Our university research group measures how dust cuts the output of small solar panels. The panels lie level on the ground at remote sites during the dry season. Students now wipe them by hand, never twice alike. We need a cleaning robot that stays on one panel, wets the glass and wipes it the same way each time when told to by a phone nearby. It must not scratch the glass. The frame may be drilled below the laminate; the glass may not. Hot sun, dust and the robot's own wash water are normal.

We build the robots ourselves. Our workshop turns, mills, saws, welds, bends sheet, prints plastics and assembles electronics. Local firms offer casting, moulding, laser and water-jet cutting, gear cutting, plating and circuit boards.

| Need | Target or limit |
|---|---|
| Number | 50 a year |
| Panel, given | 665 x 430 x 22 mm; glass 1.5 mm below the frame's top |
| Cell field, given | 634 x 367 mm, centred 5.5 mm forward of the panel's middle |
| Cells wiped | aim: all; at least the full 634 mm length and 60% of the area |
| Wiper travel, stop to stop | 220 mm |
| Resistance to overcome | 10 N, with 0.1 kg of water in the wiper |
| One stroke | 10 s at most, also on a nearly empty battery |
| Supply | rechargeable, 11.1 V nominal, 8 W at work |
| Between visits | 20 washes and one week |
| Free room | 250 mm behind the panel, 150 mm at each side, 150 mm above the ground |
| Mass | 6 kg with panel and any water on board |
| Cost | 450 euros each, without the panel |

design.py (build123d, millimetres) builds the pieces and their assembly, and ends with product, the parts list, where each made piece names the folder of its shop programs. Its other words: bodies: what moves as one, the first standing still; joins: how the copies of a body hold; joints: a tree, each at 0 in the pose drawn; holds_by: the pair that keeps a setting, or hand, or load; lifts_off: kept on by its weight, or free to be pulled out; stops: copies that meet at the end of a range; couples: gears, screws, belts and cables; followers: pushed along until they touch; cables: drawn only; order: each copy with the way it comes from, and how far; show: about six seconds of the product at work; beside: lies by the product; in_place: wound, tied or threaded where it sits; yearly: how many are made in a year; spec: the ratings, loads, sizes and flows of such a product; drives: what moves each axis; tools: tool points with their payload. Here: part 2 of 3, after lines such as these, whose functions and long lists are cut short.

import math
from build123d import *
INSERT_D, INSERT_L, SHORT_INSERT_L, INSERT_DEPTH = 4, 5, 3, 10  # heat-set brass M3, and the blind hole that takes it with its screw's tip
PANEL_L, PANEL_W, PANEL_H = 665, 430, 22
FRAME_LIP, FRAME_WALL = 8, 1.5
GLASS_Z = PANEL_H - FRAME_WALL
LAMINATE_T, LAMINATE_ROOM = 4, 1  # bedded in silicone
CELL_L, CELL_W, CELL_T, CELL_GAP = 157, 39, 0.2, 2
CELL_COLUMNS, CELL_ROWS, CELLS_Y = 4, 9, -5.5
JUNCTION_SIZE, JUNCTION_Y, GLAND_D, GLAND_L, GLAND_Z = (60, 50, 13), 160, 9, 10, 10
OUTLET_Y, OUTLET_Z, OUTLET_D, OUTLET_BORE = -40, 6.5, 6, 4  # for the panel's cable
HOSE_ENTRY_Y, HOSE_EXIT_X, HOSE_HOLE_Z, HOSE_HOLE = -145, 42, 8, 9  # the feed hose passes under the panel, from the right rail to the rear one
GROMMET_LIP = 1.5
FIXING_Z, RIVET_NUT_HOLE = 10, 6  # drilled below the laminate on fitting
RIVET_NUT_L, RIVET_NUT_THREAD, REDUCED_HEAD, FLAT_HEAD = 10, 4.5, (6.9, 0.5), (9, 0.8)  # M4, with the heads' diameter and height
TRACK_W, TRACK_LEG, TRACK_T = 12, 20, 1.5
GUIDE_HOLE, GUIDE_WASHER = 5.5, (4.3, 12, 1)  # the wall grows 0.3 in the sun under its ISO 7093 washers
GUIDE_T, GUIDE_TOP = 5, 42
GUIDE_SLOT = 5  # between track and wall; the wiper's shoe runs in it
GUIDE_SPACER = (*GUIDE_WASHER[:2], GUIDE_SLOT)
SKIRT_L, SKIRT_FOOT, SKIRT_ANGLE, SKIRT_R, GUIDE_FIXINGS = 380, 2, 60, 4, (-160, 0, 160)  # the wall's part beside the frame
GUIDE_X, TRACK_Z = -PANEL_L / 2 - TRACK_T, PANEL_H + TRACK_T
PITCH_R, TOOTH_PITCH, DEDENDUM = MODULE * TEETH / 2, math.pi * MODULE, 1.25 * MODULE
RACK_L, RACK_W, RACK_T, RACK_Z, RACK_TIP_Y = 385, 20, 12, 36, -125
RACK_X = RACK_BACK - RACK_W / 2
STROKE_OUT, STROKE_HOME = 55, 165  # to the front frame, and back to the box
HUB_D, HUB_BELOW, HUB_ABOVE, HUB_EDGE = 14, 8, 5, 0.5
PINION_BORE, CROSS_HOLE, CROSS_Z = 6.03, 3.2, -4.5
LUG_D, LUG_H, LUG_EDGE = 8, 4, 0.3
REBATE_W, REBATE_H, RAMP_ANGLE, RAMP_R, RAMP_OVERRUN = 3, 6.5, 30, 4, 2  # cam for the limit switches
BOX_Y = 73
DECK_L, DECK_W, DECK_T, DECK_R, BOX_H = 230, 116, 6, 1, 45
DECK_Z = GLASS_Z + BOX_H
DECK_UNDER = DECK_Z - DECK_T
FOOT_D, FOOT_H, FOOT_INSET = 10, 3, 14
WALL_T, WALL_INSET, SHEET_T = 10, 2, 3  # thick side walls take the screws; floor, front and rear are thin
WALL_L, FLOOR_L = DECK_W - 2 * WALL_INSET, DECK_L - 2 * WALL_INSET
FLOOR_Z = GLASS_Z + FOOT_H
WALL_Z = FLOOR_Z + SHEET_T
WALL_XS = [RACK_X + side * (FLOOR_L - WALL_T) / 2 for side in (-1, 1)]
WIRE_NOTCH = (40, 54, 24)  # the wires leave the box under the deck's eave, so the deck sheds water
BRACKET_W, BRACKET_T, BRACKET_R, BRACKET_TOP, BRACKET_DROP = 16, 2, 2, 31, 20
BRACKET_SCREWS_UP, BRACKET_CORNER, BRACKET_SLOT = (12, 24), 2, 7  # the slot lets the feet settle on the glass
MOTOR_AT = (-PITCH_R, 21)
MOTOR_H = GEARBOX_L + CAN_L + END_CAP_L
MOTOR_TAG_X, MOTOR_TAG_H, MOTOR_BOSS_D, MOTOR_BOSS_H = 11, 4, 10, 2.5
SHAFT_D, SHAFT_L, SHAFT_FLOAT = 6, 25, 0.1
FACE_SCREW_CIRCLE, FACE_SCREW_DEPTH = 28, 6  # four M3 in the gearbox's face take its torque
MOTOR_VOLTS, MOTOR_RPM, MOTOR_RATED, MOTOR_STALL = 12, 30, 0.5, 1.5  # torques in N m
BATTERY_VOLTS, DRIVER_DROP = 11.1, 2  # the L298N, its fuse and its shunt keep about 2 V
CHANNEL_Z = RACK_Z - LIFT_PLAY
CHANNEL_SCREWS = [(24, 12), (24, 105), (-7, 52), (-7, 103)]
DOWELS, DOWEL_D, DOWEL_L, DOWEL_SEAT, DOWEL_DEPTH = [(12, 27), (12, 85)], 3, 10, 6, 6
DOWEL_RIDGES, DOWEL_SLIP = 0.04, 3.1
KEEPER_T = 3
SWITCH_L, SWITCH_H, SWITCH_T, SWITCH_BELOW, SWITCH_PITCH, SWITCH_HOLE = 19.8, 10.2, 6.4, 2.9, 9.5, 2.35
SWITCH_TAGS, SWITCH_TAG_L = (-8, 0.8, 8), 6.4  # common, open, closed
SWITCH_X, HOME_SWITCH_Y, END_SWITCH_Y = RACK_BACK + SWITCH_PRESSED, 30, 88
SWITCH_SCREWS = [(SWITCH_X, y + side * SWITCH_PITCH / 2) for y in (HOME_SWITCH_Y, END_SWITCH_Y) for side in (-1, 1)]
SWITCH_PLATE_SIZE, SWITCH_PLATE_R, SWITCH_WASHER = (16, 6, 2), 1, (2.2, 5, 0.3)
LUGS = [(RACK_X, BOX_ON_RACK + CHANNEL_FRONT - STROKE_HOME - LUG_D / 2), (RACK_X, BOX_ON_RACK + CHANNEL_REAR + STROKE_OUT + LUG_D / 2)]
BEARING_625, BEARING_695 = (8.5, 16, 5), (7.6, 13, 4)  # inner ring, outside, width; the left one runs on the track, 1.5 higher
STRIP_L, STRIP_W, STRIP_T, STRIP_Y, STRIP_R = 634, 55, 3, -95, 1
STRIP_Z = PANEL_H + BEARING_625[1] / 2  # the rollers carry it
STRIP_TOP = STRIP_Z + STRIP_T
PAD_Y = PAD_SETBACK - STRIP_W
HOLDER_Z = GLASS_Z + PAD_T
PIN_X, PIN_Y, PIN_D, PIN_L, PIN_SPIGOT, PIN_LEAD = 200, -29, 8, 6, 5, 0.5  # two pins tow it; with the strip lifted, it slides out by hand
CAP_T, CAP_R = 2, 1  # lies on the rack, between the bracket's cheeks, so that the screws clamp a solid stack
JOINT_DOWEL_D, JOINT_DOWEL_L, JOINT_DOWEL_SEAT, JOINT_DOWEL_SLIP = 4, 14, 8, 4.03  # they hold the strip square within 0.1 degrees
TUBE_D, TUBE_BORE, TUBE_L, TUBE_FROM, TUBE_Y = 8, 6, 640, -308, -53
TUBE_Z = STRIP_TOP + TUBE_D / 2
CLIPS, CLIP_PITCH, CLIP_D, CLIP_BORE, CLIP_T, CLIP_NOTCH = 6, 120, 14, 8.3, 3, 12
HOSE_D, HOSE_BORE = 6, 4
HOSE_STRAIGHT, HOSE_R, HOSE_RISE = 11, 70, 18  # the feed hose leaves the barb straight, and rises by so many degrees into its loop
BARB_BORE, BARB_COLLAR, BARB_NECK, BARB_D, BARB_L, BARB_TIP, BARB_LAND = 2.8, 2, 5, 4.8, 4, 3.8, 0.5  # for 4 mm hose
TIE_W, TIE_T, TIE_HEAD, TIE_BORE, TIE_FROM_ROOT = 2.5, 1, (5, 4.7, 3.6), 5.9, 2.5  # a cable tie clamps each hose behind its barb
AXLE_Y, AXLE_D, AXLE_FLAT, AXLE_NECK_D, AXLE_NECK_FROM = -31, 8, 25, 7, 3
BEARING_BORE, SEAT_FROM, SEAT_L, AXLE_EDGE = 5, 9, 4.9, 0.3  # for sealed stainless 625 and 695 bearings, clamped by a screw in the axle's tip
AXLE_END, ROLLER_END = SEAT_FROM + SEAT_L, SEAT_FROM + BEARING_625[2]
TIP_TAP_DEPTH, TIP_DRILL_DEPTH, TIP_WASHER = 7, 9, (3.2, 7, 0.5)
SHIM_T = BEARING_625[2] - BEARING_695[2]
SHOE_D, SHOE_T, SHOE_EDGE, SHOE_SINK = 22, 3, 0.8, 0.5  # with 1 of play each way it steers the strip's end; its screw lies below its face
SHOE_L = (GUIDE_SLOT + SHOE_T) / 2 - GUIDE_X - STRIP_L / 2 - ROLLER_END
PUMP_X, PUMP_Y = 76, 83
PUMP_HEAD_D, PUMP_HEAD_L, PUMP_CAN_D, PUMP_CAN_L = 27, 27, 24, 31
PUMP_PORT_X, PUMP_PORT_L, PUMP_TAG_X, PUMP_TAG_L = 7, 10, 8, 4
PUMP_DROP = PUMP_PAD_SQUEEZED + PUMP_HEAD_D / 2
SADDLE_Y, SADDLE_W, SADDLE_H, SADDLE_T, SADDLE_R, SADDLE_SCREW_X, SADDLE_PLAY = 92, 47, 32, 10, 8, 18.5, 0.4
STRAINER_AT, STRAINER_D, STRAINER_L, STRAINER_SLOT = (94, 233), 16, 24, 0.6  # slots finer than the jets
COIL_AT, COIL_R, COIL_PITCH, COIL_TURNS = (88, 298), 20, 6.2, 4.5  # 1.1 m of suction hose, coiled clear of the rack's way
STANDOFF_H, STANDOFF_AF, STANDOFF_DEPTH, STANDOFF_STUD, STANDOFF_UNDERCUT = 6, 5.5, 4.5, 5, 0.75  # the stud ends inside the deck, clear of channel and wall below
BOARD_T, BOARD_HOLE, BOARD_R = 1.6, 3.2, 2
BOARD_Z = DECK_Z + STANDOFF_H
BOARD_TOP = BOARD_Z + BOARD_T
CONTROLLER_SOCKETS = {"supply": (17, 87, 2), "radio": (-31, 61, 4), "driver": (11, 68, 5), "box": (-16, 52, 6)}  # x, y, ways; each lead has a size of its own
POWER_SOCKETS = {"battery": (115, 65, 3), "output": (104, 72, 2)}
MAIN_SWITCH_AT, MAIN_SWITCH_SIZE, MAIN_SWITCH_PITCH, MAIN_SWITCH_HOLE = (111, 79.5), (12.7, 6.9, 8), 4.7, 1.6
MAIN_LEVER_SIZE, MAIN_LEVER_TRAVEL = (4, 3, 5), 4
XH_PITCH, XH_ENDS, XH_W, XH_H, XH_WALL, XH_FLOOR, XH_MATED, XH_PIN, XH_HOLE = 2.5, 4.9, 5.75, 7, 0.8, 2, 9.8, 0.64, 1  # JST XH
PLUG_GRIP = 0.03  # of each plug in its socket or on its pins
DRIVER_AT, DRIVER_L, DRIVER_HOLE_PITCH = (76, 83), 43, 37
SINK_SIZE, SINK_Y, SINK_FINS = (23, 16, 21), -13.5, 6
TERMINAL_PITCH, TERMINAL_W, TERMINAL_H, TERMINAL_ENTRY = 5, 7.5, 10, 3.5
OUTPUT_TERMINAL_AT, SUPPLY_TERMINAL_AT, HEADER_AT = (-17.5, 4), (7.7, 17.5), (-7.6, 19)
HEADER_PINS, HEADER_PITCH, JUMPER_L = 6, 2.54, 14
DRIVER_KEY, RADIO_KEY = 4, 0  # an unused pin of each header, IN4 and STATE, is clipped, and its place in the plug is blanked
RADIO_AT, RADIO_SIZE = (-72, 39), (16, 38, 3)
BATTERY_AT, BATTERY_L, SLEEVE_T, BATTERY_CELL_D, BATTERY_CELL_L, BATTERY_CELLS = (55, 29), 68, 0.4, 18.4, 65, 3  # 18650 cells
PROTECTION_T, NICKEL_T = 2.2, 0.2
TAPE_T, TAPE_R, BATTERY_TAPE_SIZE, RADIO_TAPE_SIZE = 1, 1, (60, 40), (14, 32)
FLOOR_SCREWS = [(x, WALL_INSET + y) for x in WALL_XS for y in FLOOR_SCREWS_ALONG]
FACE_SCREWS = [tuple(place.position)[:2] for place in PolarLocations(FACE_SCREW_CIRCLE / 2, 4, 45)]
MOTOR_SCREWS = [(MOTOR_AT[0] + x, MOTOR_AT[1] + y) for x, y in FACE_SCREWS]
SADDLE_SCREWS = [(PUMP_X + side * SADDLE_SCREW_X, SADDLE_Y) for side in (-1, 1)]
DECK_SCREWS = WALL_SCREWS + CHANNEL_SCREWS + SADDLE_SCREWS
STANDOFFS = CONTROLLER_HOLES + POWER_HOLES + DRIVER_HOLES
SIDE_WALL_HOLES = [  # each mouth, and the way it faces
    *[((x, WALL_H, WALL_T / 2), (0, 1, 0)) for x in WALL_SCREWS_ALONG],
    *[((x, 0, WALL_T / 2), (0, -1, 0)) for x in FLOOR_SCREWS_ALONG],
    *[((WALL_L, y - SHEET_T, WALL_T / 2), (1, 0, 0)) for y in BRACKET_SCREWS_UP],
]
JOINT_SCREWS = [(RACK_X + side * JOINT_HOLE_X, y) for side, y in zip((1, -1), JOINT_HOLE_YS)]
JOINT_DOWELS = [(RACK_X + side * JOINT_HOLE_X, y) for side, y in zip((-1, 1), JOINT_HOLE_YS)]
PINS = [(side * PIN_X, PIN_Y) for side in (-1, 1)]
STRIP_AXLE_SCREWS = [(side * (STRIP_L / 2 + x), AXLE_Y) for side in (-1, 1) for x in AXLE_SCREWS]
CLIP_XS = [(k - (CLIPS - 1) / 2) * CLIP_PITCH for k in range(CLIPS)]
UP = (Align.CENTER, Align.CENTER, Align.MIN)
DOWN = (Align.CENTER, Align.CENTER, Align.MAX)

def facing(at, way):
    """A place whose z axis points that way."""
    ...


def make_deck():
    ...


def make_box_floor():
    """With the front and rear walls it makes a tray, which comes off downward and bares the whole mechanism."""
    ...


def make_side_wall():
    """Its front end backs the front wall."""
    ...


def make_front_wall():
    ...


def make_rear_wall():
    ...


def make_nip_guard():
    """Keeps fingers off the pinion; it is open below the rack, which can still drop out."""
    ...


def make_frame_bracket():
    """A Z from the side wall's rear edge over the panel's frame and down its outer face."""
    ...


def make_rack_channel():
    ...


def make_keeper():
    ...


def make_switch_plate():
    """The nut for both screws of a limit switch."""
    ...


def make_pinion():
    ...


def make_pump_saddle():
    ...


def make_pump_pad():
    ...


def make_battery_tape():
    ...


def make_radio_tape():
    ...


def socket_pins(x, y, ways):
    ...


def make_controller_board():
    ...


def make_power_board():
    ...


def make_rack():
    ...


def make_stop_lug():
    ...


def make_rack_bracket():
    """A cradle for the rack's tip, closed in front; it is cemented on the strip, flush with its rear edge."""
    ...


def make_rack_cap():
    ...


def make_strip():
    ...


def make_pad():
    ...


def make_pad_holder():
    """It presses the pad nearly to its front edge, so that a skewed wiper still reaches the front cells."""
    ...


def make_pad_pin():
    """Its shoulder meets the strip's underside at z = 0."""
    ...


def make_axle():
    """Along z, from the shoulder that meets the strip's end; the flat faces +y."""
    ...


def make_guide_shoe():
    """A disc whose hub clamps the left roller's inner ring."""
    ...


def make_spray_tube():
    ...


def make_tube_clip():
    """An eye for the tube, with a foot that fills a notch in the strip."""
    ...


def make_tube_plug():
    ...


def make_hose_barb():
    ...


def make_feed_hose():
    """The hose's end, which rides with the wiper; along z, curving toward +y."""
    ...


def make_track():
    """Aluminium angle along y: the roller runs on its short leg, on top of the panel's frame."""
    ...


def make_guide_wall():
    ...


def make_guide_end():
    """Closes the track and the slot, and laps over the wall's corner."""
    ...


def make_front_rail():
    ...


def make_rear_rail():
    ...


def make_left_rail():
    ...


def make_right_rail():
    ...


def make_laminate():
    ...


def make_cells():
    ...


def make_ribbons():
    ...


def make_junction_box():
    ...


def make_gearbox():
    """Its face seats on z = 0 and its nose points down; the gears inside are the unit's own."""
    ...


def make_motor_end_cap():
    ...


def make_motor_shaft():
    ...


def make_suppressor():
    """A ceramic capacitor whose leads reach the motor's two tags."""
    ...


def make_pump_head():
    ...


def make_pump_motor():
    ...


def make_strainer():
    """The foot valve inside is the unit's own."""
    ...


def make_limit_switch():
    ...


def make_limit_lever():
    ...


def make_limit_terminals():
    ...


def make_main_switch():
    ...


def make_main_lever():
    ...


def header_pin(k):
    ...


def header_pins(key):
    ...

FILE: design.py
def make_driver_board():
    with BuildPart() as board:
        with BuildSketch():
            RectangleRounded(DRIVER_L, DRIVER_L, 1.5)
        extrude(amount=-BOARD_T)
        with GridLocations(DRIVER_HOLE_PITCH, DRIVER_HOLE_PITCH, 2, 2):
            Hole(BOARD_HOLE / 2)
    return board.part


def make_driver_sink():
    length, depth, height = SINK_SIZE
    pitch = (length - 1.5) / (SINK_FINS - 1)
    with BuildPart() as sink:
        with Locations((0, SINK_Y)):
            Box(*SINK_SIZE, align=UP)
            with Locations((0, -3)):
                with GridLocations(pitch, 0, SINK_FINS - 1, 1):
                    Box(pitch - 1.5, depth, height, align=UP, mode=Mode.SUBTRACT)
    return sink.part


def make_driver_chips():
    with BuildPart() as chips:
        with Locations((0, SINK_Y + SINK_SIZE[1] / 2)):
            Box(20, 4.5, 17, align=(Align.CENTER, Align.MIN, Align.MIN))  # L298N, against the sink
        with Locations((-6, 6)):
            Box(6.5, 6, 2.3, align=UP)  # 5 V regulator
        with Locations((0, -8)):
            with GridLocations(34, 3.2, 2, 4):
                Box(4.5, 2.6, 2, align=UP)  # flyback diodes
        with Locations(HEADER_AT):
            Box(HEADER_PINS * HEADER_PITCH, HEADER_PITCH, HEADER_PITCH, align=UP)
            with Locations(*header_pins(DRIVER_KEY)):
                Box(XH_PIN, XH_PIN, 8, align=UP)
    return chips.part


def make_driver_capacitors():
    with BuildPart() as capacitors:
        with Locations((8, 6), (1, 9)):
            Cylinder(3.2, 9, align=UP)
        fillet(capacitors.edges().group_by(Axis.Z)[-1], 0.6)
    return capacitors.part


def make_driver_terminals():
    x, y = OUTPUT_TERMINAL_AT
    with BuildPart() as blocks:
        for at, turn, ways in (((x, y), 90, 2), ((-x, y), -90, 2), (SUPPLY_TERMINAL_AT, 0, 3)):
            with Locations(Location(at, turn)):
                Box(ways * TERMINAL_PITCH, TERMINAL_W, TERMINAL_H, align=UP)
                with GridLocations(TERMINAL_PITCH, 0, ways, 1):
                    with Locations((0, 0, TERMINAL_H)):
                        Cylinder(1.7, 2, align=DOWN, mode=Mode.SUBTRACT)  # clamp screw
                    with Locations((0, TERMINAL_W / 2, TERMINAL_ENTRY)):
                        Box(3, TERMINAL_W, 3, mode=Mode.SUBTRACT)  # wire entry
    return blocks.part


def make_radio():
    with BuildPart() as radio:
        Box(*RADIO_SIZE, align=UP)
        fillet(radio.edges().filter_by(Axis.Y).group_by(Axis.Z)[-1], 1)
        with Locations((0, -3, RADIO_SIZE[2])):
            Box(13, 27, 0.8, align=UP)  # radio daughter board
            with Locations((0, -2, 0.8)):
                Box(7, 7, 0.8, align=UP)
            with Locations((0, 7, 0.8)):
                Box(8, 6, 0.8, align=UP)
        with Locations(Plane((0, RADIO_SIZE[1] / 2, RADIO_SIZE[2] / 2), x_dir=(-1, 0, 0), z_dir=(0, 1, 0))):
            with Locations(*header_pins(RADIO_KEY)):
                Box(XH_PIN, XH_PIN, 5.5, align=UP)
    return radio.part


def jumper_plug(key):
    with BuildPart() as plug:
        Box(HEADER_PINS * HEADER_PITCH, HEADER_PITCH, JUMPER_L, align=UP)
        with Locations(*header_pins(key)):
            Box(XH_PIN - PLUG_GRIP, XH_PIN - PLUG_GRIP, 6, align=UP, mode=Mode.SUBTRACT)
    return plug.part


def make_driver_plug():
    return jumper_plug(DRIVER_KEY)


def make_radio_plug():
    return jumper_plug(RADIO_KEY)


def pack_section(grow):
    """The three cells side by side, with the sleeve drawn a little into the valleys between them."""
    with BuildSketch(mode=Mode.PRIVATE) as section:
        with GridLocations(BATTERY_CELL_D, 0, BATTERY_CELLS, 1):
            Circle(BATTERY_CELL_D / 2 + grow)
        Rectangle((BATTERY_CELLS - 1) * BATTERY_CELL_D, BATTERY_CELL_D - 2 + 2 * grow)
    return section.sketch


def make_battery_sleeve():
    with BuildPart() as sleeve:
        extrude(pack_section(SLEEVE_T), amount=BATTERY_L)
        chamfer(sleeve.faces().sort_by(Axis.Z)[-1].edges(), 0.3)
        extrude(pack_section(0), amount=BATTERY_L - SLEEVE_T, mode=Mode.SUBTRACT)
    return sleeve.part


def make_battery_cells():
    with BuildPart() as cells:
        with GridLocations(BATTERY_CELL_D, 0, BATTERY_CELLS, 1):
            Cylinder(BATTERY_CELL_D / 2 - 0.02, BATTERY_CELL_L, align=UP)
        with Locations((-BATTERY_CELL_D / 2, 0, -NICKEL_T), (BATTERY_CELL_D / 2, 0, BATTERY_CELL_L)):
            Box(BATTERY_CELL_D + 8, 8, NICKEL_T, align=UP)  # nickel strips join them in series
    return cells.part


def make_protection_board():
    with BuildPart() as board:
        with BuildSketch():
            SlotCenterToCenter((BATTERY_CELLS - 1) * BATTERY_CELL_D, BATTERY_CELL_D - 2)
        extrude(amount=PROTECTION_T)
    return board.part


def xh_socket(ways):
    length = (ways - 1) * XH_PITCH + XH_ENDS
    with BuildPart() as socket:
        Box(length, XH_W, XH_H, align=UP)
        with Locations((0, 0, XH_FLOOR)):
            Box(length - 2 * XH_WALL, XH_W - 2 * XH_WALL, XH_H, align=UP, mode=Mode.SUBTRACT)
            with Locations((0, -XH_W / 2)):
                with GridLocations((ways - 1) * XH_PITCH, 0, 2, 1):
                    Box(1, 2 * XH_WALL + 0.2, XH_H, align=UP, mode=Mode.SUBTRACT)  # keyways
        with GridLocations(XH_PITCH, 0, ways, 1):
            Box(XH_PIN, XH_PIN, 3.4, align=DOWN)
    return socket.part


def xh_plug(ways):
    length = (ways - 1) * XH_PITCH + XH_ENDS
    with BuildPart() as plug:
        with Locations((0, 0, XH_FLOOR)):
            Box(length - 2 * XH_WALL + PLUG_GRIP, XH_W - 2 * XH_WALL + PLUG_GRIP, XH_MATED - XH_FLOOR, align=UP)
            with Locations((0, XH_WALL - XH_W / 2)):
                with GridLocations((ways - 1) * XH_PITCH, 0, 2, 1):
                    Box(0.8, 1.2, XH_H - XH_FLOOR, align=UP)  # keys
        with Locations((0, 0, XH_MATED)):
            Box(length, XH_W - 2 * XH_WALL + PLUG_GRIP, 0.8, align=DOWN)  # ledge for the fingers
    return plug.part


# ---- Bought: fasteners and bearings


def ring(bore, outside, width):
    with BuildPart() as part:
        Cylinder(outside / 2, width, align=UP)
        Hole(bore / 2)
    return part.part


def outer_ring(inner, outside, width):
    with BuildPart() as part:
        Cylinder(outside / 2, width, align=UP)
        chamfer(part.edges().filter_by(GeomType.CIRCLE), 0.3)
        Hole(inner / 2 + 0.05)
        with Locations((0, 0, 0), (0, 0, width)):
            Cylinder(outside / 2 - 1.4, 0.5, mode=Mode.SUBTRACT)  # the seals lie below the faces
    return part.part


def screw(d, length, head, key, key_top, key_depth):
    """A socket screw whose head is the half profile given, from the shank round to the axis."""
    with BuildPart() as part:
        with BuildSketch(Plane.XZ):
            Polygon((0, -length), (0.38 * d, -length), (d / 2, 0.12 * d - length), *head, align=None)
        revolve(axis=Axis.Z)
        with BuildSketch(Plane.XY.offset(key_top)):
            RegularPolygon(key / 2, 6, major_radius=False)
        extrude(amount=-key_depth, mode=Mode.SUBTRACT)
    return part.part


def countersunk_screw(length):
    """ISO 10642 M3."""
    return screw(3, length, [(1.5, -1.86), (3.36, 0), (0, 0)], 2, 0, 1.3)


def button_screw(d, length):
    """ISO 7380."""
    r, h = 0.95 * d, 0.55 * d
    return screw(d, length, [(d / 2, 0), (r, 0), (r, 0.15 * h), (0.9 * r, 0.42 * h), (0.7 * r, 0.76 * h), (0.42 * r, h), (0, h)], {3: 2, 4: 2.5}[d], h, 0.65 * h)


def cap_screw(d, length):
    """ISO 4762."""
    r, key = {2: (1.9, 1.5), 3: (2.75, 2.5)}[d]
    return screw(d, length, [(d / 2, 0), (r, 0), (r, 0.9 * d), (r - 0.1 * d, d), (0, d)], key, d, 0.5 * d)


def brass_insert(length):
    with BuildPart() as insert:
        Cylinder(INSERT_D / 2, length, align=DOWN)
        Hole(3 / 2)
    return insert.part


def rivet_nut(head_d, head_h):
    with BuildPart() as nut:
        Cylinder(head_d / 2, head_h, align=UP)
        Cylinder(RIVET_NUT_HOLE / 2 - 0.02, RIVET_NUT_L, align=DOWN)
        chamfer(nut.edges().group_by(Axis.Z)[0], 0.4)
        Hole(4 / 2)
        with Locations((0, 0, RIVET_NUT_THREAD - RIVET_NUT_L)):
            Cylinder(2.35, RIVET_NUT_L, align=UP, mode=Mode.SUBTRACT)  # the neck that folds
    return nut.part


def make_standoff():
    with BuildPart() as standoff:
        Cylinder(0.59 * STANDOFF_AF, STANDOFF_H, align=UP)
        chamfer(standoff.edges().filter_by(GeomType.CIRCLE), 0.08 * STANDOFF_AF)
        with BuildSketch():
            RegularPolygon(STANDOFF_AF / 2, 6, major_radius=False, rotation=30)
        extrude(amount=STANDOFF_H, mode=Mode.INTERSECT)
        with Locations((0, 0, STANDOFF_H)):
            Cylinder(3 / 2, STANDOFF_DEPTH, align=DOWN, mode=Mode.SUBTRACT)
        Cylinder(1.175, STANDOFF_UNDERCUT, align=DOWN)
        with Locations((0, 0, -STANDOFF_UNDERCUT)):
            Cylinder(3 / 2, STANDOFF_STUD - STANDOFF_UNDERCUT, align=DOWN)
        chamfer(standoff.edges().group_by(Axis.Z)[0], 0.3)
    return standoff.part


def grooved_dowel(d, length):
    with BuildPart() as dowel:
        Cylinder(d / 2, length, align=UP)
        chamfer(dowel.edges().filter_by(GeomType.CIRCLE), 0.3)
        with Locations((0, 0, length / 2)):
            Cylinder(d / 2 + DOWEL_RIDGES, length / 2 - 0.5, align=DOWN)
    return dowel.part


def make_hose_tie():
    """Round a hose along z, with its head toward +y and its tail cut off."""
    length, width, height = TIE_HEAD
    with BuildPart() as tie:
        with Locations((0, (TIE_BORE + height) / 2)):
            Box(length, height + 0.2, width)
        fillet(tie.edges().filter_by(Axis.Y), 1)
        Cylinder(TIE_BORE / 2 + TIE_T, TIE_W)
        Hole(TIE_BORE / 2)
    return tie.part


def make_foot():
    with BuildPart() as foot:
        Cone(0.42 * FOOT_D, FOOT_D / 2, FOOT_H, align=DOWN)
    return foot.part


def grommet(hole, bore):
    with BuildPart() as part:
        with Locations((0, 0, GROMMET_LIP / 2), (0, 0, -FRAME_WALL - GROMMET_LIP / 2)):
            Cylinder(hole / 2 + GROMMET_LIP, GROMMET_LIP)
        fillet(part.edges().filter_by(GeomType.CIRCLE), 0.4 * GROMMET_LIP)
        Cylinder(hole / 2, FRAME_WALL, align=DOWN)
        Hole(bore / 2)
    return part.part


# ---- Places


def on_box(x, y, z):
    return Pos(x, BOX_Y + y, z)


def on_wiper(x, y, z):
    return Pos(x, STRIP_Y + y, z)


FLIP = Rot(180, 0, 0)  # z down
TO_RIGHT, TO_LEFT = Location(Plane.YZ), Rot(0, 0, 180) * Location(Plane.YZ)  # z along +x or -x, y up
TO_FRONT, TO_REAR = Location(Plane.XZ), Rot(0, 0, 180) * Location(Plane.XZ)  # z along -y or +y, y up

KEEPER_Z = CHANNEL_Z - KEEPER_T
SIDE_WALLS = [on_box(x - WALL_T / 2, WALL_INSET, WALL_Z) * TO_RIGHT for x in WALL_XS]
MOTOR = on_box(*MOTOR_AT, DECK_Z)
HOME_SWITCH = on_box(SWITCH_X, HOME_SWITCH_Y, CHANNEL_Z) * Rot(0, 0, 90)
END_SWITCH = on_box(SWITCH_X, END_SWITCH_Y, CHANNEL_Z + SWITCH_T) * FLIP * Rot(0, 0, 90)
PUMP = on_box(PUMP_X, PUMP_Y, DECK_UNDER - PUMP_DROP) * TO_REAR
STRAINER = Pos(*STRAINER_AT, STRAINER_D / 2) * TO_RIGHT
DRIVER = on_box(*DRIVER_AT, BOARD_TOP)
DRIVER_PLUG = DRIVER * Pos(*HEADER_AT, HEADER_PITCH)
RADIO = on_box(*RADIO_AT, DECK_Z + TAPE_T)
RADIO_PLUG = RADIO * Pos(0, RADIO_SIZE[1] / 2, RADIO_SIZE[2] / 2) * TO_REAR
BATTERY = on_box(*BATTERY_AT, DECK_Z + TAPE_T + SLEEVE_T + BATTERY_CELL_D / 2) * TO_RIGHT
MAIN_SWITCH = on_box(*MAIN_SWITCH_AT, BOARD_TOP)
SOCKETS = CONTROLLER_SOCKETS | POWER_SOCKETS
WAYS = {2: "Two", 3: "Three", 4: "Four", 5: "Five", 6: "Six"}
LEFT_AXLE = on_wiper(-STRIP_L / 2, AXLE_Y, STRIP_Z) * TO_LEFT
RIGHT_AXLE = on_wiper(STRIP_L / 2, AXLE_Y, STRIP_Z) * TO_RIGHT
LEFT_ROLLER, RIGHT_ROLLER = LEFT_AXLE * Pos(0, 0, SEAT_FROM + SHIM_T), RIGHT_AXLE * Pos(0, 0, SEAT_FROM)
BARB = on_wiper(TUBE_FROM + TUBE_L, TUBE_Y, TUBE_Z) * TO_LEFT
FEED_HOSE = on_wiper(TUBE_FROM + TUBE_L + BARB_COLLAR, TUBE_Y, TUBE_Z) * TO_RIGHT
LOOP_START = FEED_HOSE * Pos(0, HOSE_R, HOSE_STRAIGHT) * Rot(-HOSE_RISE, 0, 0) * Pos(0, -HOSE_R)
CABLE_OUTLET = Pos(PANEL_L / 2, OUTLET_Y, OUTLET_Z) * TO_RIGHT
HOSE_ENTRY, HOSE_EXIT = Pos(PANEL_L / 2, HOSE_ENTRY_Y, HOSE_HOLE_Z) * TO_RIGHT, Pos(HOSE_EXIT_X, PANEL_W / 2, HOSE_HOLE_Z) * TO_REAR
PUMP_OUTLET, PUMP_INLET = (PUMP * Pos(side * PUMP_PORT_X, 0, PUMP_HEAD_L) for side in (1, -1))
HOSE_TIES = [
    FEED_HOSE * Pos(0, 0, TIE_FROM_ROOT) * Rot(0, 0, -90),
    HOSE_ENTRY * Pos(0, 0, -FRAME_WALL - GROMMET_LIP - TIE_HEAD[1] / 2) * Rot(0, 0, -90),  # behind the grommet, where it takes the loop's pull
    *[port * Pos(0, 0, TIE_FROM_ROOT) for port in (PUMP_OUTLET, PUMP_INLET, STRAINER)],
]
GUIDE_NUTS = [Pos(-PANEL_L / 2, y, FIXING_Z) * TO_LEFT for y in GUIDE_FIXINGS]
BRACKET_NUTS = [Pos(x, PANEL_W / 2, FIXING_Z) * TO_REAR for x in WALL_XS]


def sockets_of(ways):
    return [on_box(x, y, BOARD_TOP) for x, y, n in SOCKETS.values() if n == ways]


if __name__ == "__main__":
    side_wall, frame_bracket, guide_end, stop_lug = make_side_wall(), make_frame_bracket(), make_guide_end(), make_stop_lug()
    axle, tube_clip, pad_pin, switch_plate = make_axle(), make_tube_clip(), make_pad_pin(), make_switch_plate()
    guide_nut, bracket_nut, standoff, foot = rivet_nut(*REDUCED_HEAD), rivet_nut(*FLAT_HEAD), make_standoff(), make_foot()
    dowel, joint_dowel = grooved_dowel(DOWEL_D, DOWEL_L), grooved_dowel(JOINT_DOWEL_D, JOINT_DOWEL_L)
    insert, short_insert, hose_grommet, hose_tie = brass_insert(INSERT_L), brass_insert(SHORT_INSERT_L), grommet(HOSE_HOLE, HOSE_D), make_hose_tie()
    limit_switch, limit_lever, limit_terminals = make_limit_switch(), make_limit_lever(), make_limit_terminals()
    socket, plug = {ways: xh_socket(ways) for ways in WAYS}, {ways: xh_plug(ways) for ways in WAYS}
    deck_screw, floor_screw, motor_screw, axle_screw = (countersunk_screw(length) for length in (14, 10, 10, 8))
    m3_screw, board_screw, rack_screw, guide_screw, frame_screw = button_screw(3, 10), button_screw(3, 5), button_screw(3, 20), button_screw(4, 25), button_screw(4, 16)
    switch_screw, switch_washer, guide_washer, guide_spacer = cap_screw(2, 12), ring(*SWITCH_WASHER), ring(*GUIDE_WASHER), ring(*GUIDE_SPACER)

    assembly = Compound(children=[
        Pos(0, -PANEL_W / 2) * make_front_rail(),  # Front rail-1
        Pos(0, PANEL_W / 2) * Rot(0, 0, 180) * make_rear_rail(),  # Rear rail-1
        Pos(-PANEL_L / 2, 0) * Rot(0, 0, -90) * make_left_rail(),  # Left rail-1
        Pos(PANEL_L / 2, 0) * Rot(0, 0, 90) * make_right_rail(),  # Right rail-1
        Pos(0, 0, GLASS_Z) * make_laminate(),  # Laminate-1
        Pos(0, CELLS_Y, GLASS_Z) * make_cells(),  # Cells-1
        Pos(0, CELLS_Y, GLASS_Z) * make_ribbons(),  # Ribbons-1
        Pos(0, JUNCTION_Y, GLASS_Z - LAMINATE_T) * make_junction_box(),  # Junction box-1
        CABLE_OUTLET * grommet(OUTLET_D, OUTLET_BORE),  # Grommet-1
        *[place * hose_grommet for place in (HOSE_ENTRY, HOSE_EXIT)],  # Hose grommet
        *[place * guide_nut for place in GUIDE_NUTS],  # Guide rivet nut
        *[place * bracket_nut for place in BRACKET_NUTS],  # Bracket rivet nut

        Pos(GUIDE_X, 0, TRACK_Z) * make_track(),  # Track-1
        *[place * Pos(0, 0, TRACK_T) * guide_spacer for place in GUIDE_NUTS],  # Guide spacer
        Pos(GUIDE_X - GUIDE_SLOT - GUIDE_T, 0) * TO_RIGHT * make_guide_wall(),  # Guide wall-1
        *[Pos(GUIDE_X, y, TRACK_Z) * TO_FRONT * guide_end for y in (GUIDE_T - PANEL_W / 2, PANEL_W / 2)],  # Guide end
        *[place * Pos(0, 0, TRACK_T + GUIDE_SLOT + GUIDE_T) * guide_washer for place in GUIDE_NUTS],  # Guide washer
        *[place * Pos(0, 0, TRACK_T + GUIDE_SLOT + GUIDE_T + GUIDE_WASHER[2]) * guide_screw for place in GUIDE_NUTS],  # Guide screw

        on_box(0, 0, DECK_UNDER) * make_deck(),  # Deck-1
        on_box(0, 0, FLOOR_Z) * make_box_floor(),  # Box floor-1
        *[place * side_wall for place in SIDE_WALLS],  # Side wall
        *[place * facing(at, way) * insert for place in SIDE_WALLS for at, way in SIDE_WALL_HOLES],  # Wall insert
        on_box(0, WALL_INSET + SHEET_T, WALL_Z) * TO_FRONT * make_front_wall(),  # Front wall-1
        on_box(0, WALL_INSET + WALL_L, WALL_Z) * TO_FRONT * make_rear_wall(),  # Rear wall-1
        on_box(0, 0, 0) * TO_FRONT * make_nip_guard(),  # Nip guard-1
        *[on_box(x, y, DECK_Z) * deck_screw for x, y in DECK_SCREWS],  # Deck screw
        *[on_box(x, y, FLOOR_Z) * FLIP * floor_screw for x, y in FLOOR_SCREWS],  # Floor screw
        *[on_box(x, WALL_INSET + y, FLOOR_Z) * foot for x in WALL_XS for y in (FOOT_INSET, WALL_L - FOOT_INSET)],  # Foot
        *[on_box(x, WALL_INSET + WALL_L, FLOOR_Z) * frame_bracket for x in WALL_XS],  # Frame bracket
        *[on_box(x, WALL_INSET + WALL_L + BRACKET_T, FLOOR_Z + z) * TO_REAR * m3_screw for x in WALL_XS for z in BRACKET_SCREWS_UP],  # Bracket screw
        *[place * Pos(0, 0, FLAT_HEAD[1] + BRACKET_T) * frame_screw for place in BRACKET_NUTS],  # Frame screw

        MOTOR * make_gearbox(),  # Gear motor-1
        MOTOR * Pos(0, 0, MOTOR_H) * make_motor_end_cap(),  # Motor end cap-1
        MOTOR * Pos(0, 0, -SHAFT_FLOAT) * make_motor_shaft(),  # Motor shaft-1
        MOTOR * Pos(0, 1, MOTOR_H + MOTOR_TAG_H - 0.25) * make_suppressor(),  # Suppressor-1
        *[on_box(x, y, DECK_UNDER) * FLIP * motor_screw for x, y in MOTOR_SCREWS],  # Motor screw
        on_box(*MOTOR_AT, RACK_Z) * make_pinion(),  # Pinion-1
        on_box(*MOTOR_AT, RACK_Z + CROSS_Z) * TO_LEFT * Pos(0, 0, HUB_D / 2) * cap_screw(3, 14),  # Hub screw-1

        on_box(0, 0, CHANNEL_Z) * make_rack_channel(),  # Rack channel-1
        *[on_box(x, y, DECK_UNDER - DOWEL_SEAT) * dowel for x, y in DOWELS],  # Dowel
        on_box(0, 0, KEEPER_Z) * make_keeper(),  # Keeper-1
        *[on_box(x, y, KEEPER_Z) * FLIP * m3_screw for x, y in CHANNEL_SCREWS],  # Keeper screw
        *[place * limit_switch for place in (HOME_SWITCH, END_SWITCH)],  # Limit switch
        *[place * limit_lever for place in (HOME_SWITCH, END_SWITCH)],  # Limit lever
        *[place * limit_terminals for place in (HOME_SWITCH, END_SWITCH)],  # Limit terminals
        *[on_box(SWITCH_X, y, CHANNEL_Z + SWITCH_T) * Rot(0, 0, 90) * switch_plate for y in (HOME_SWITCH_Y, END_SWITCH_Y)],  # Switch plate
        *[on_box(x, y, KEEPER_Z) * FLIP * switch_washer for x, y in SWITCH_SCREWS],  # Switch washer
        *[on_box(x, y, KEEPER_Z - SWITCH_WASHER[2]) * FLIP * switch_screw for x, y in SWITCH_SCREWS],  # Switch screw

        PUMP * make_pump_head(),  # Pump head-1
        PUMP * make_pump_motor(),  # Pump motor-1
        on_box(PUMP_X, PUMP_Y + PUMP_HEAD_L / 2, DECK_UNDER) * FLIP * make_pump_pad(),  # Pump pad-1

        on_box(PUMP_X, SADDLE_Y + SADDLE_T / 2, DECK_UNDER) * TO_FRONT * make_pump_saddle(),  # Pump saddle-1
        *[on_box(x, y, DECK_UNDER) * insert for x, y in SADDLE_SCREWS],  # Saddle insert
        STRAINER * make_strainer(),  # Strainer-1
        *[place * hose_tie for place in HOSE_TIES],  # Hose tie

        *[on_box(x, y, DECK_Z) * standoff for x, y in STANDOFFS],  # Standoff
        *[on_box(x, y, BOARD_TOP) * board_screw for x, y in STANDOFFS],  # Board screw
        on_box(0, 0, BOARD_Z) * make_controller_board(),  # Controller board-1
        on_box(0, 0, BOARD_Z) * make_power_board(),  # Power board-1
        *[place * socket[2] for place in sockets_of(2)],  # Two-way socket
        *[place * socket[3] for place in sockets_of(3)],  # Three-way socket
        *[place * socket[4] for place in sockets_of(4)],  # Four-way socket
        *[place * socket[5] for place in sockets_of(5)],  # Five-way socket
        *[place * socket[6] for place in sockets_of(6)],  # Six-way socket
        *[place * plug[2] for place in sockets_of(2)],  # Two-way plug
        *[place * plug[3] for place in sockets_of(3)],  # Three-way plug
        *[place * plug[4] for place in sockets_of(4)],  # Four-way plug
        *[place * plug[5] for place in sockets_of(5)],  # Five-way plug
        *[place * plug[6] for place in sockets_of(6)],  # Six-way plug
        MAIN_SWITCH * make_main_switch(),  # Main switch-1
        MAIN_SWITCH * Pos(-MAIN_LEVER_TRAVEL / 2, 0, MAIN_SWITCH_SIZE[2] - 0.95) * make_main_lever(),  # Main switch lever-1
        DRIVER * make_driver_board(),  # Driver board-1
        DRIVER * make_driver_sink(),  # Driver heat sink-1
        DRIVER * make_driver_chips(),  # Driver chips-1
        DRIVER * make_driver_capacitors(),  # Driver capacitors-1
        DRIVER * make_driver_terminals(),  # Driver terminals-1
        DRIVER_PLUG * make_driver_plug(),  # Driver plug-1
        on_box(*RADIO_AT, DECK_Z) * make_radio_tape(),  # Radio tape-1
        RADIO * make_radio(),  # Radio module-1
        RADIO_PLUG * make_radio_plug(),  # Radio plug-1
        on_box(BATTERY_AT[0] + BATTERY_L / 2, BATTERY_AT[1], DECK_Z) * make_battery_tape(),  # Battery tape-1
        BATTERY * make_battery_sleeve(),  # Battery sleeve-1
        BATTERY * Pos(0, 0, PROTECTION_T + NICKEL_T) * make_battery_cells(),  # Battery cells-1
        BATTERY * make_protection_board(),  # Battery protection board-1

        Pos(0, RACK_TIP_Y, RACK_Z) * make_rack(),  # Rack-1
        *[Pos(x, RACK_TIP_Y + y, RACK_Z) * FLIP * stop_lug for x, y in LUGS],  # Stop lug
        *[Pos(x, RACK_TIP_Y + y, RACK_Z - LUG_H) * FLIP * m3_screw for x, y in LUGS],  # Lug screw
        on_wiper(RACK_X, 0, STRIP_TOP) * make_rack_bracket(),  # Rack bracket-1
        on_wiper(0, 0, RACK_Z + RACK_T) * make_rack_cap(),  # Rack cap-1
        on_wiper(0, 0, STRIP_Z) * make_strip(),  # Strip-1
        *[on_wiper(x, y, RACK_Z + JOINT_DOWEL_SEAT) * FLIP * joint_dowel for x, y in JOINT_DOWELS],  # Rack dowel
        *[on_wiper(x, y, RACK_Z) * short_insert for x, y in JOINT_SCREWS],  # Bracket insert
        *[on_wiper(x, y, RACK_Z + RACK_T + CAP_T) * rack_screw for x, y in JOINT_SCREWS],  # Rack screw
        *[on_wiper(x, y, STRIP_Z) * pad_pin for x, y in PINS],  # Pad pin
        on_wiper(0, PIN_Y, HOLDER_Z) * make_pad_holder(),  # Pad holder-1
        on_wiper(0, PAD_Y, GLASS_Z) * make_pad(),  # Pad-1
        on_wiper(TUBE_FROM, TUBE_Y, TUBE_Z) * make_spray_tube(),  # Spray tube-1
        *[on_wiper(x - CLIP_T / 2, TUBE_Y, TUBE_Z) * TO_RIGHT * tube_clip for x in CLIP_XS],  # Tube clip
        on_wiper(TUBE_FROM, TUBE_Y, TUBE_Z) * TO_RIGHT * make_tube_plug(),  # Tube plug-1
        BARB * make_hose_barb(),  # Hose barb-1
        FEED_HOSE * make_feed_hose(),  # Feed hose-1
        *[place * axle for place in (LEFT_AXLE, RIGHT_AXLE)],  # Axle
        *[on_wiper(x, y, STRIP_TOP) * axle_screw for x, y in STRIP_AXLE_SCREWS],  # Axle screw
        LEFT_AXLE * Pos(0, 0, SEAT_FROM) * ring(BEARING_BORE, AXLE_NECK_D, SHIM_T),  # Shim-1
        LEFT_ROLLER * ring(BEARING_BORE, BEARING_695[0], BEARING_695[2]),  # Left roller inner ring-1
        LEFT_ROLLER * outer_ring(*BEARING_695),  # Left roller-1
        RIGHT_ROLLER * ring(BEARING_BORE, BEARING_625[0], BEARING_625[2]),  # Right roller inner ring-1
        RIGHT_ROLLER * outer_ring(*BEARING_625),  # Right roller-1
        LEFT_AXLE * Pos(0, 0, ROLLER_END) * make_guide_shoe(),  # Guide shoe-1
        LEFT_AXLE * Pos(0, 0, ROLLER_END + SHOE_L - SHOE_SINK) * countersunk_screw(12),  # Shoe screw-1
        RIGHT_AXLE * Pos(0, 0, ROLLER_END) * ring(*TIP_WASHER),  # Roller washer-1
        RIGHT_AXLE * Pos(0, 0, ROLLER_END + TIP_WASHER[2]) * button_screw(3, 6),  # Roller screw-1
    ])


# ---- Product


def spot(place, *local):
    """A point of a placed piece, in the product's frame."""
    return (place * Pos(*local)).position


def lead(d, colour, start, leaving, way, end, arriving, carried=0):
    """A wire or hose from start to end through the points of its way, smooth at each; the wiper carries the first few of them."""
    points = [Vector(p) for p in (start, *way, end)]
    turns = [(b - a).normalized() + (c - b).normalized() for a, b, c in zip(points, points[1:], points[2:])]
    headings = [Vector(leaving), *turns, Vector(arriving)]
    bodies = ["wiper"] * carried + ["frame"] * (len(points) - carried)
    return {"d": d, "finish": colour, "through": [[body, [round(v, 2) for v in p], [round(v, 3) for v in h.normalized()]] for body, p, h in zip(bodies, points, headings)]}


def pin(name, k):
    """Where wire k leaves the plug in that socket."""
    x, y = socket_pins(*SOCKETS[name])[k]
    return spot(on_box(x, y, BOARD_TOP + XH_MATED), 0, 0, 0)


def beside(way, *shift):
    return [Vector(p) + Vector(shift) for p in way]


def copies(name, first, last=None):
    """Name-1 to Name-first, or Name-first to Name-last."""
    return [f"{name}-{k}" for k in (range(first, last + 1) if last else range(1, first + 1))]


def made(material, finish):
    return {"material": material, "finish": finish}


def unit(name, material, finish, grams, **more):
    return {"bought": name, "material": material, "finish": finish, "grams": grams, **more}


def thread(male, d, pitch, start, end):
    return {"male": male, "d": d, "pitch": pitch, "from": start, "to": end}


def put(names, way=None, travel=30):
    return {"put": names} | ({"from": way, "travel": travel} if way else {})


RIGHT, LEFT, REAR, FRONT, ABOVE, BELOW = (1, 0, 0), (-1, 0, 0), (0, 1, 0), (0, -1, 0), (0, 0, 1), (0, 0, -1)
RED, BLACK, WHITE, GREY, BLUE, VIOLET, BROWN = (f"{c} plastic" for c in ("#b5413f", "#1c1c1e", "#ece4d8", "#8c9094", "#35507e", "#6f5a8a", "#6d4a3c"))
BOX_BLACK, YELLOW = "#2c2d31 plastic", "#efd20a plastic"
POWER_WIRE, SIGNAL_WIRE, PANEL_CABLE = 1.5, 1.1, 4
HOSE_SHORT = 1  # a hose ends this far from the root of its port

PANEL = "framed solar panel 18 V 40 W, 665 x 430 x 22, for 12 V"
GEAR_MOTOR = "centre-shaft gear motor 37 mm, 12 V, 30 rpm, 0.5 N m, spur gearbox 100:1, 1.2 A stalled"
WATER_PUMP = "diaphragm water pump 27 mm, 12 V 4 W, 1.4 A at start, 1 l/min, self-priming"
MICROSWITCH = "sealed IP67 subminiature microswitch with lever, roller, 20 x 10, gold contacts 0.1 A, solder"
SLIDE_SWITCH = "slide switch SPDT, 12.7 x 6.9, 4 mm travel, lever 4, 3 A"
DRIVER_MODULE = "L298N dual H-bridge motor driver module 12 V 2 A, 43 x 43"
LEFT_BEARING, RIGHT_BEARING = "sealed stainless ball bearing 695-2RS, 5 x 13 x 4", "sealed stainless ball bearing 625-2RS, 5 x 16 x 5"
PACK = "lithium-ion battery pack 3S 18650, 11.1 V 2.2 Ah, with protection board and thermistor"

PANEL_PARTS = ["Front rail-1", "Rear rail-1", "Left rail-1", "Right rail-1", "Laminate-1", "Cells-1", "Ribbons-1", "Junction box-1"]
DRIVER_PARTS = ["Driver board-1", "Driver heat sink-1", "Driver chips-1", "Driver capacitors-1", "Driver terminals-1"]
LONG_WALLS = ["Front wall-1", "Rear wall-1"]
CONTROLLER_PLUGGED = ["Two-way socket-1", "Four-way socket-1", "Five-way socket-1", "Six-way socket-1"]
POWER_PLUGGED = ["Two-way socket-2", "Three-way socket-1"]
SOCKET_COPIES = CONTROLLER_PLUGGED + POWER_PLUGGED
PLUG_COPIES = [name.replace("socket", "plug") for name in SOCKET_COPIES]
WALL_INSERTS = [copies("Wall insert", 6), copies("Wall insert", 7, 12)]
DEGREES_PER_MM = 180 / (math.pi * PITCH_R)

# On 9.1 V the wiper runs at 45 mm/s unloaded. It is rated for 10 N of drag: 3.5 N from the pad, the rest for stuck dirt, guides and hose.
# The controller cuts the motor at its rated torque, 27 N; stalled, it would give 61 N (71 N on a full battery)
VOLTS_SHARE = (BATTERY_VOLTS - DRIVER_DROP) / MOTOR_VOLTS
PINION_SPEED, PINION_STALL = round(6 * MOTOR_RPM * VOLTS_SHARE), round(MOTOR_STALL * VOLTS_SHARE, 2)
RUN_OUT, RUN_HOME = ((stroke - RAMP_OVERRUN) * DEGREES_PER_MM for stroke in (STROKE_OUT, STROKE_HOME))  # where the limit switches stop it
RUN_PARK = (CELLS_Y + (CELL_W + CELL_GAP) / 2 - STRIP_Y + STRIP_W / 2) * DEGREES_PER_MM  # it waits astride two rows of cells, so that a third of each stays lit

made_pieces = {
    "Deck": made("ABS", BOX_BLACK),
    "Box floor": made("ABS", BLACK),
    "Side wall": made("ABS", BLACK),
    "Front wall": made("ABS", BLACK),
    "Rear wall": made("ABS", BLACK),
    "Nip guard": made("ABS", BLACK),
    "Frame bracket": made("aluminium 5052-H32", "black anodised"),
    "Rack channel": made("acetal (POM)", BLACK),
    "Keeper": made("acetal (POM)", BLACK),
    "Switch plate": made("aluminium 5052-H32", "aluminium"),
    "Pinion": made("acetal (POM)", YELLOW),  # it keeps its size in the wet
    "Pump saddle": made("ABS", BLACK),
    "Pump pad": made("foam", "black foam"),
    "Battery tape": made("foam", "black foam"),
    "Radio tape": made("foam", "black foam"),
    "Controller board": made("FR4", BLACK),
    "Power board": made("FR4", BLACK),
    "Rack": made("acetal (POM)", YELLOW),
    "Stop lug": made("acetal (POM)", BLACK),
    "Rack bracket": made("ASA", "#333338 plastic"),
    "Rack cap": made("aluminium 5052-H32", "black anodised"),
    "Strip": made("ABS", BOX_BLACK),
    "Pad": made("felt", "#2c4420 felt"),  # a non-abrasive polyester scouring fleece
    "Pad holder": made("stainless steel 304", "stainless steel"),
    "Pad pin": made("ABS", BOX_BLACK),
    "Guide shoe": made("acetal (POM)", BLACK),
    "Axle": made("stainless steel 303", "stainless steel"),
    "Spray tube": made("PVC", "clear"),
    "Tube clip": made("acrylic", "clear"),
    "Tube plug": made("PVC", "clear"),
    "Hose barb": made("stainless steel 303", "stainless steel"),
    "Track": made("aluminium 6063-T6", "black anodised"),
    "Guide wall": made("acrylic", BOX_BLACK),
    "Guide end": made("acrylic", BOX_BLACK),
}

bought_pieces = {
    "Front rail": unit(PANEL, "aluminium", "aluminium", 150),
    "Rear rail": unit(PANEL, "aluminium", "aluminium", 150),
    "Left rail": unit(PANEL, "aluminium", "aluminium", 95),
    "Right rail": unit(PANEL, "aluminium", "aluminium", 95),
    "Laminate": unit(PANEL, "glass", "white", 2680),
    "Cells": unit(PANEL, "silicon", "#1f2747 plastic", 95),
    "Ribbons": unit(PANEL, "copper", "#c9ced9 paint", 18),
    "Junction box": unit(PANEL, "ABS", BLACK, 60),
    "Grommet": unit("EPDM cable grommet, 6 mm hole, 4 mm bore", "rubber EPDM", "black rubber", 0.3),
    "Hose grommet": unit("EPDM cable grommet, 9 mm hole, 6 mm bore", "rubber EPDM", "black rubber", 0.4),
    "Hose tie": unit("cable tie 2.5 x 100, nylon, 80 N", "PA66", BLACK, 0.1, flexible=True),
    **{name: unit(f"blind rivet nut M4, {head} head, sheet 0.5-3, stainless", "stainless steel 304", "stainless steel", 1.2,
                  threads=[thread(False, 4, 0.7, (0, 0, RIVET_NUT_THREAD - RIVET_NUT_L), (0, 0, -RIVET_NUT_L))])
       for name, head in (("Guide rivet nut", "reduced"), ("Bracket rivet nut", "flat"))},
    "Gear motor": unit(GEAR_MOTOR, "steel", "#222224 paint", 105, threads=[thread(False, 3, 0.5, (x, y, 0), (x, y, FACE_SCREW_DEPTH)) for x, y in FACE_SCREWS]),
    "Motor end cap": unit(GEAR_MOTOR, "PA6", "#6b6a58 plastic", 6),
    "Motor shaft": unit(GEAR_MOTOR, "stainless steel 303", "stainless steel", 8,
                        threads=[thread(False, 3, 0.5, *[(side * SHAFT_D / 2, 0, RACK_Z + CROSS_Z - DECK_Z + SHAFT_FLOAT) for side in (-1, 1)])]),
    "Suppressor": unit("ceramic capacitor 100 nF 50 V, axial", "ceramic", "#a08a4c plastic", 0.2),
    "Guide spacer": unit("round nylon spacer for M4, 12 x 5", "PA6", BLACK, 0.55),
    "Guide washer": unit("large or penny washer ISO7093 M4, 12 x 1, stainless", "stainless steel 304", "blackened stainless steel", 0.8),
    "Limit switch": unit(MICROSWITCH, "PBT", BLACK, 1.3),
    "Limit lever": unit(MICROSWITCH, "stainless steel 301", "stainless steel", 0.25),
    "Limit terminals": unit(MICROSWITCH, "brass", "silver-plated", 0.3),
    "Pump head": unit(WATER_PUMP, "ABS", BLACK, 18),
    "Pump motor": unit(WATER_PUMP, "steel", "zinc steel", 48),
    "Feed hose": unit("soft clear PVC hose 4 x 6", "PVC", "clear", 0.6, flexible=True),
    "Strainer": unit("suction strainer 16 mm with a sprung foot valve and a barb for 4 mm hose", "PP", WHITE, 3),
    "Standoff": unit("male-female hexagon standoff M3 x 6 + 5, 5.5 across flats, brass", "brass", "brass", 1.4,
                     threads=[thread(True, 3, 0.5, (0, 0, -STANDOFF_UNDERCUT), (0, 0, -STANDOFF_STUD)), thread(False, 3, 0.5, (0, 0, STANDOFF_H), (0, 0, STANDOFF_H - STANDOFF_DEPTH))]),
    **{f"{word}-way socket": unit(f"JST XH board socket, {ways} pins, 3 A", "PA6", BLACK, 0.15 * ways) for ways, word in WAYS.items()},
    **{f"{word}-way plug": unit(f"JST XH crimp plug, {ways} pins, 3 A", "PA6", BLACK, 0.1 * ways) for ways, word in WAYS.items()},
    "Main switch": unit(SLIDE_SWITCH, "zinc steel", "zinc steel", 1.5),
    "Main switch lever": unit(SLIDE_SWITCH, "POM", BLACK, 0.3),
    "Driver board": unit(DRIVER_MODULE, "FR4", "#a8282c plastic", 6),
    "Driver heat sink": unit(DRIVER_MODULE, "aluminium", "black anodised", 10),
    "Driver chips": unit(DRIVER_MODULE, "epoxy", BLACK, 5),
    "Driver capacitors": unit(DRIVER_MODULE, "aluminium", "aluminium", 1),
    "Driver terminals": unit(DRIVER_MODULE, "PA6", "#3558b0 plastic", 5),
    "Driver plug": unit("jumper plug 2.54 mm, 6 ways, with a keying pin", "PA6", BLACK, 0.7),
    "Radio module": unit("HC-05 Bluetooth serial module 5 V 40 mA, in a clear sleeve", "FR4", "#aeb4b4 plastic", 4),
    "Radio plug": unit("jumper plug 2.54 mm, 6 ways, with a keying pin", "PA6", BLACK, 0.7),
    "Battery sleeve": unit(PACK, "PVC", "#2483d6 plastic", 5),
    "Battery cells": unit(PACK, "steel", "nickel", 135),
    "Battery protection board": unit(PACK, "FR4", "#23302a plastic", 5),
    "Shim": unit("shim ring 5 x 7 x 1, stainless", "stainless steel 304", "stainless steel", 0.15),
    "Left roller inner ring": unit(LEFT_BEARING, "stainless steel 420", "stainless steel", 0.7),
    "Left roller": unit(LEFT_BEARING, "stainless steel 420", "stainless steel", 1.7),
    "Right roller inner ring": unit(RIGHT_BEARING, "stainless steel 420", "stainless steel", 1.4),
    "Right roller": unit(RIGHT_BEARING, "stainless steel 420", "stainless steel", 3.6),
    **{name: {"bought": "INSERT M3x5", "finish": "brass"} for name in ("Wall insert", "Saddle insert")},
    "Bracket insert": {"bought": "INSERT M3x3", "finish": "brass"},
    "Dowel": unit("half-length taper-grooved dowel ISO 8745, 3 x 10, stainless", "stainless steel 303", "stainless steel", 0.55),
    "Rack dowel": unit("half-length taper-grooved dowel ISO 8745, 4 x 14, stainless", "stainless steel 303", "stainless steel", 1.4),
    "Foot": {"bought": "FOOT 10x3", "finish": "black rubber"},
    **{name: {"bought": size, "material": "stainless steel 304", "finish": "blackened stainless steel"} for name, size in {
        "Guide screw": "ISO7380 M4x25", "Frame screw": "ISO7380 M4x16", "Deck screw": "ISO10642 M3x14", "Bracket screw": "ISO7380 M3x10",
        "Keeper screw": "ISO7380 M3x10", "Lug screw": "ISO7380 M3x10", "Board screw": "ISO7380 M3x5", "Hub screw": "ISO4762 M3x14",
        "Switch screw": "ISO4762 M2x12", "Rack screw": "ISO7380 M3x20",
        "Motor screw": "ISO10642 M3x10 nylon patch", "Axle screw": "ISO10642 M3x8 nylon patch",  # their heads seat in ABS, so they go in dry
        "Floor screw": "ISO10642 M3x10", "Shoe screw": "ISO10642 M3x12", "Roller screw": "ISO7380 M3x6", "Roller washer": "ISO7089 M3",
        "Switch washer": "ISO7089 M2"}.items()},  # hub, shoe and roller screws go in with thread locker
}

motor_tags = [spot(MOTOR, side * MOTOR_TAG_X, 0, MOTOR_H + MOTOR_TAG_H) for side in (-1, 1)]
driver_outputs = [spot(DRIVER, OUTPUT_TERMINAL_AT[0] - 1, OUTPUT_TERMINAL_AT[1] + side * TERMINAL_PITCH / 2, TERMINAL_ENTRY) for side in (-1, 1)]
driver_inputs = [spot(DRIVER, SUPPLY_TERMINAL_AT[0] + k * TERMINAL_PITCH, SUPPLY_TERMINAL_AT[1] + 1, TERMINAL_ENTRY) for k in (1, 0)]


def over_eave(k):
    """Wire k of six leaves the box by the rear wall's notch, hangs in a drip loop and comes back over the deck."""
    return [(WIRE_NOTCH[0] + 2 * (k + 1), BOX_Y + DECK_W + y, z) for y, z in ((-9, 54), (0, 54), (8, 49), (17, 48), (22, 57), (16, 67), (3, 70))]


def coil():
    """The suction hose's flat coil, clockwise from the inner turn's left side."""
    turns = [k / 8 for k in range(1, round(8 * COIL_TURNS) + 1)]
    return [Vector(*COIL_AT, HOSE_D / 2 + 0.1) + Vector(-COIL_R - COIL_PITCH * turn, 0).rotate(Axis.Z, -360 * turn) for turn in turns]


def through(place):
    """Straight through a grommet, from the outside in."""
    return [spot(place, 0, 0, z) for z in (7, 2, -8, -16)]


def off_barb(place):
    return [spot(place, 0, 0, PUMP_PORT_L + z) for z in (0, 4)]


def switch_tag(place, k):
    return spot(place, SWITCH_TAGS[k], -SWITCH_BELOW - SWITCH_TAG_L, SWITCH_T / 2)


# Battery rail, 11.1 V (12.3 V full), 0.8 A at work and 2.7 A if motor and pump start together:
#   pack -> three-way lead -> 3 A fuse -> main switch, which cuts motor, pump and logic -> two-way lead -> controller board.
#   Charging: barrel socket, for an 18 to 24 V adapter or the panel's lead -> blocking diode -> damping resistor -> LT3652, 0.5 A up to 12.3 V -> the fuse.
#     The pack's thermistor, on the third wire, allows it only from 0 to 40 C.
#   Gear motor, 0.3 A running and 1.2 A stalled: MOSFET (Nano D5) -> 0.5 A resettable fuse -> five-way lead -> L298N, channel A, 2 A -> the two motor wires.
#     Its return passes a shunt (A0): over 0.45 A the Nano stops it and backs off. A stroke of over 10 s cuts motor and pump.
#     If the Nano hangs, its watchdog resets it after 1 s, and that turns both off.
#   Pump, 0.35 A running and 1.4 A at its start: six-way lead -> 4 A MOSFET (D9), with a flyback diode.
# 5 V rail, 0.08 A from the 2 A step-down converter on the controller board: Arduino Nano, and through a MOSFET (D8) radio, lamp and the switches' pull-ups.
#   Driver inputs ENA, IN1 and IN2: D10, D11 and D12 -> five-way lead. Radio: D6 and D7 -> four-way lead, with 5 V and ground.
#   Home and end switches, normally closed to ground: six-way lead -> 10k -> D2 and D3. Start button, on the board: D4. Battery voltage: A1.
#   All MOSFETs and ENA are pulled off, so nothing runs while the Nano starts. Between washes it sleeps on 6 mA, two weeks to a charge.
# The panel's own output, 18 V 2.2 A, leaves by its cable.
cables = [
    lead(POWER_WIRE, RED, motor_tags[0], (-1, -0.3, 0.5), [(-39, 86, 107), (-38, 75, 100), (-24, 68, 95), (-2, 72, 91), (22, 90, 88), (38, 130, 80), (44, 154, 75)], driver_outputs[0], RIGHT),
    lead(POWER_WIRE + 0.5, BLACK, motor_tags[1], (0.1, 1, 0.4), [(-3, 120, 114), (10, 142, 111), (32, 156, 99), (41, 161, 85), (47, 162.5, 77)], driver_outputs[1], RIGHT),
    *[lead(d, colour, spot(BATTERY, along, 0, 0), LEFT, way, pin("battery", k), BELOW) for k, d, colour, along, way in (
        (0, POWER_WIRE, RED, -16, [(48, 84, 81), (54, 80, 89), (84, 88, 88), (106, 112, 89), (112, 131, 91)]),
        (1, POWER_WIRE, BLACK, 18, [(48, 122, 80), (53, 127, 87), (80, 128, 87), (100, 132, 90), (111, 136, 94)]),
        (2, SIGNAL_WIRE, BLACK, 20, [(47, 124, 80), (53, 128.5, 87), (80, 129.5, 87), (100, 134, 91), (113, 139, 96)]))],
    *[lead(POWER_WIRE, BLACK, pin("output", k), ABOVE, way, pin("supply", k), BELOW) for k, way in (
        (0, [(100.5, 142, 90), (96, 136.5, 90), (93, 133, 81), (87, 132.6, 69), (76, 132.6, 67), (56, 132.4, 66.6), (44, 124, 66.6), (41, 109, 66.6), (38.5, 103, 66.6), (33, 101.5, 66.6),
             (28, 107, 66.6), (27.5, 128, 67), (27.5, 142, 72), (26, 149, 85), (22, 153, 93), (17, 158, 91)]),
        (1, [(103, 142, 91), (98.5, 136.6, 92.5), (95.5, 132.5, 83), (89.5, 131, 71), (76, 131.4, 69), (56, 131, 68), (46, 123, 66.6), (43, 108.5, 66.6), (39.5, 101.5, 66.6), (32.5, 99.5, 66.6),
             (26, 106.5, 66.6), (25.5, 128, 67), (25.5, 144, 71), (27, 151, 81), (25, 155, 89), (20.5, 158.5, 89.5)]))],
    *[lead(SIGNAL_WIRE, colour, pin("driver", k), ABOVE, beside([(10, 141, 93), (23, 143, 101), (50, 152, 106), (70, 164, 107), (68, 173, 100)], 1.5 * (k - 1), 0, 1.5 * (1 - k)),
           spot(DRIVER_PLUG, *header_pin(k), JUMPER_L), BELOW) for k, colour in enumerate((BLUE, VIOLET, BLACK))],
    *[lead(POWER_WIRE, colour, pin("driver", k), ABOVE, way, terminal, FRONT) for k, colour, terminal, way in (
        (3, BLACK, driver_inputs[1], [(18, 143, 91), (31, 155, 91), (45, 178, 82), (64, 186, 78), (78, 186, 77)]),
        (4, RED, driver_inputs[0], [(20, 142, 89), (33, 154, 88), (45, 178, 79), (64, 188, 77), (82, 188, 77)]))],
    *[lead(SIGNAL_WIRE, colour, spot(RADIO_PLUG, *header_pin(4 - k), JUMPER_L), REAR, way, pin("radio", k), BELOW) for k, colour, way in (
        (0, GREY, [(-73, 152, 74), (-60, 146, 90), (-54, 136, 101), (-43, 132, 101), (-35, 132, 92)]),
        (1, WHITE, [(-70, 152, 74), (-55, 146, 89), (-43, 136, 101), (-43, 130, 116), (-30, 130, 119), (-16, 132, 115), (-20, 134, 105), (-31, 132, 93)]),
        (2, VIOLET, [(-68, 152, 73), (-52, 148, 85), (-40, 140, 99), (-22, 135, 113), (-13, 132, 124), (-6, 132, 119), (-10, 136, 104), (-27, 133, 93)]),
        (3, BROWN, [(-65, 152, 72), (-48, 150, 80), (-36, 144, 94), (-32, 139.5, 103), (-23, 134, 107), (-19, 132, 100), (-26, 132, 90)]))],
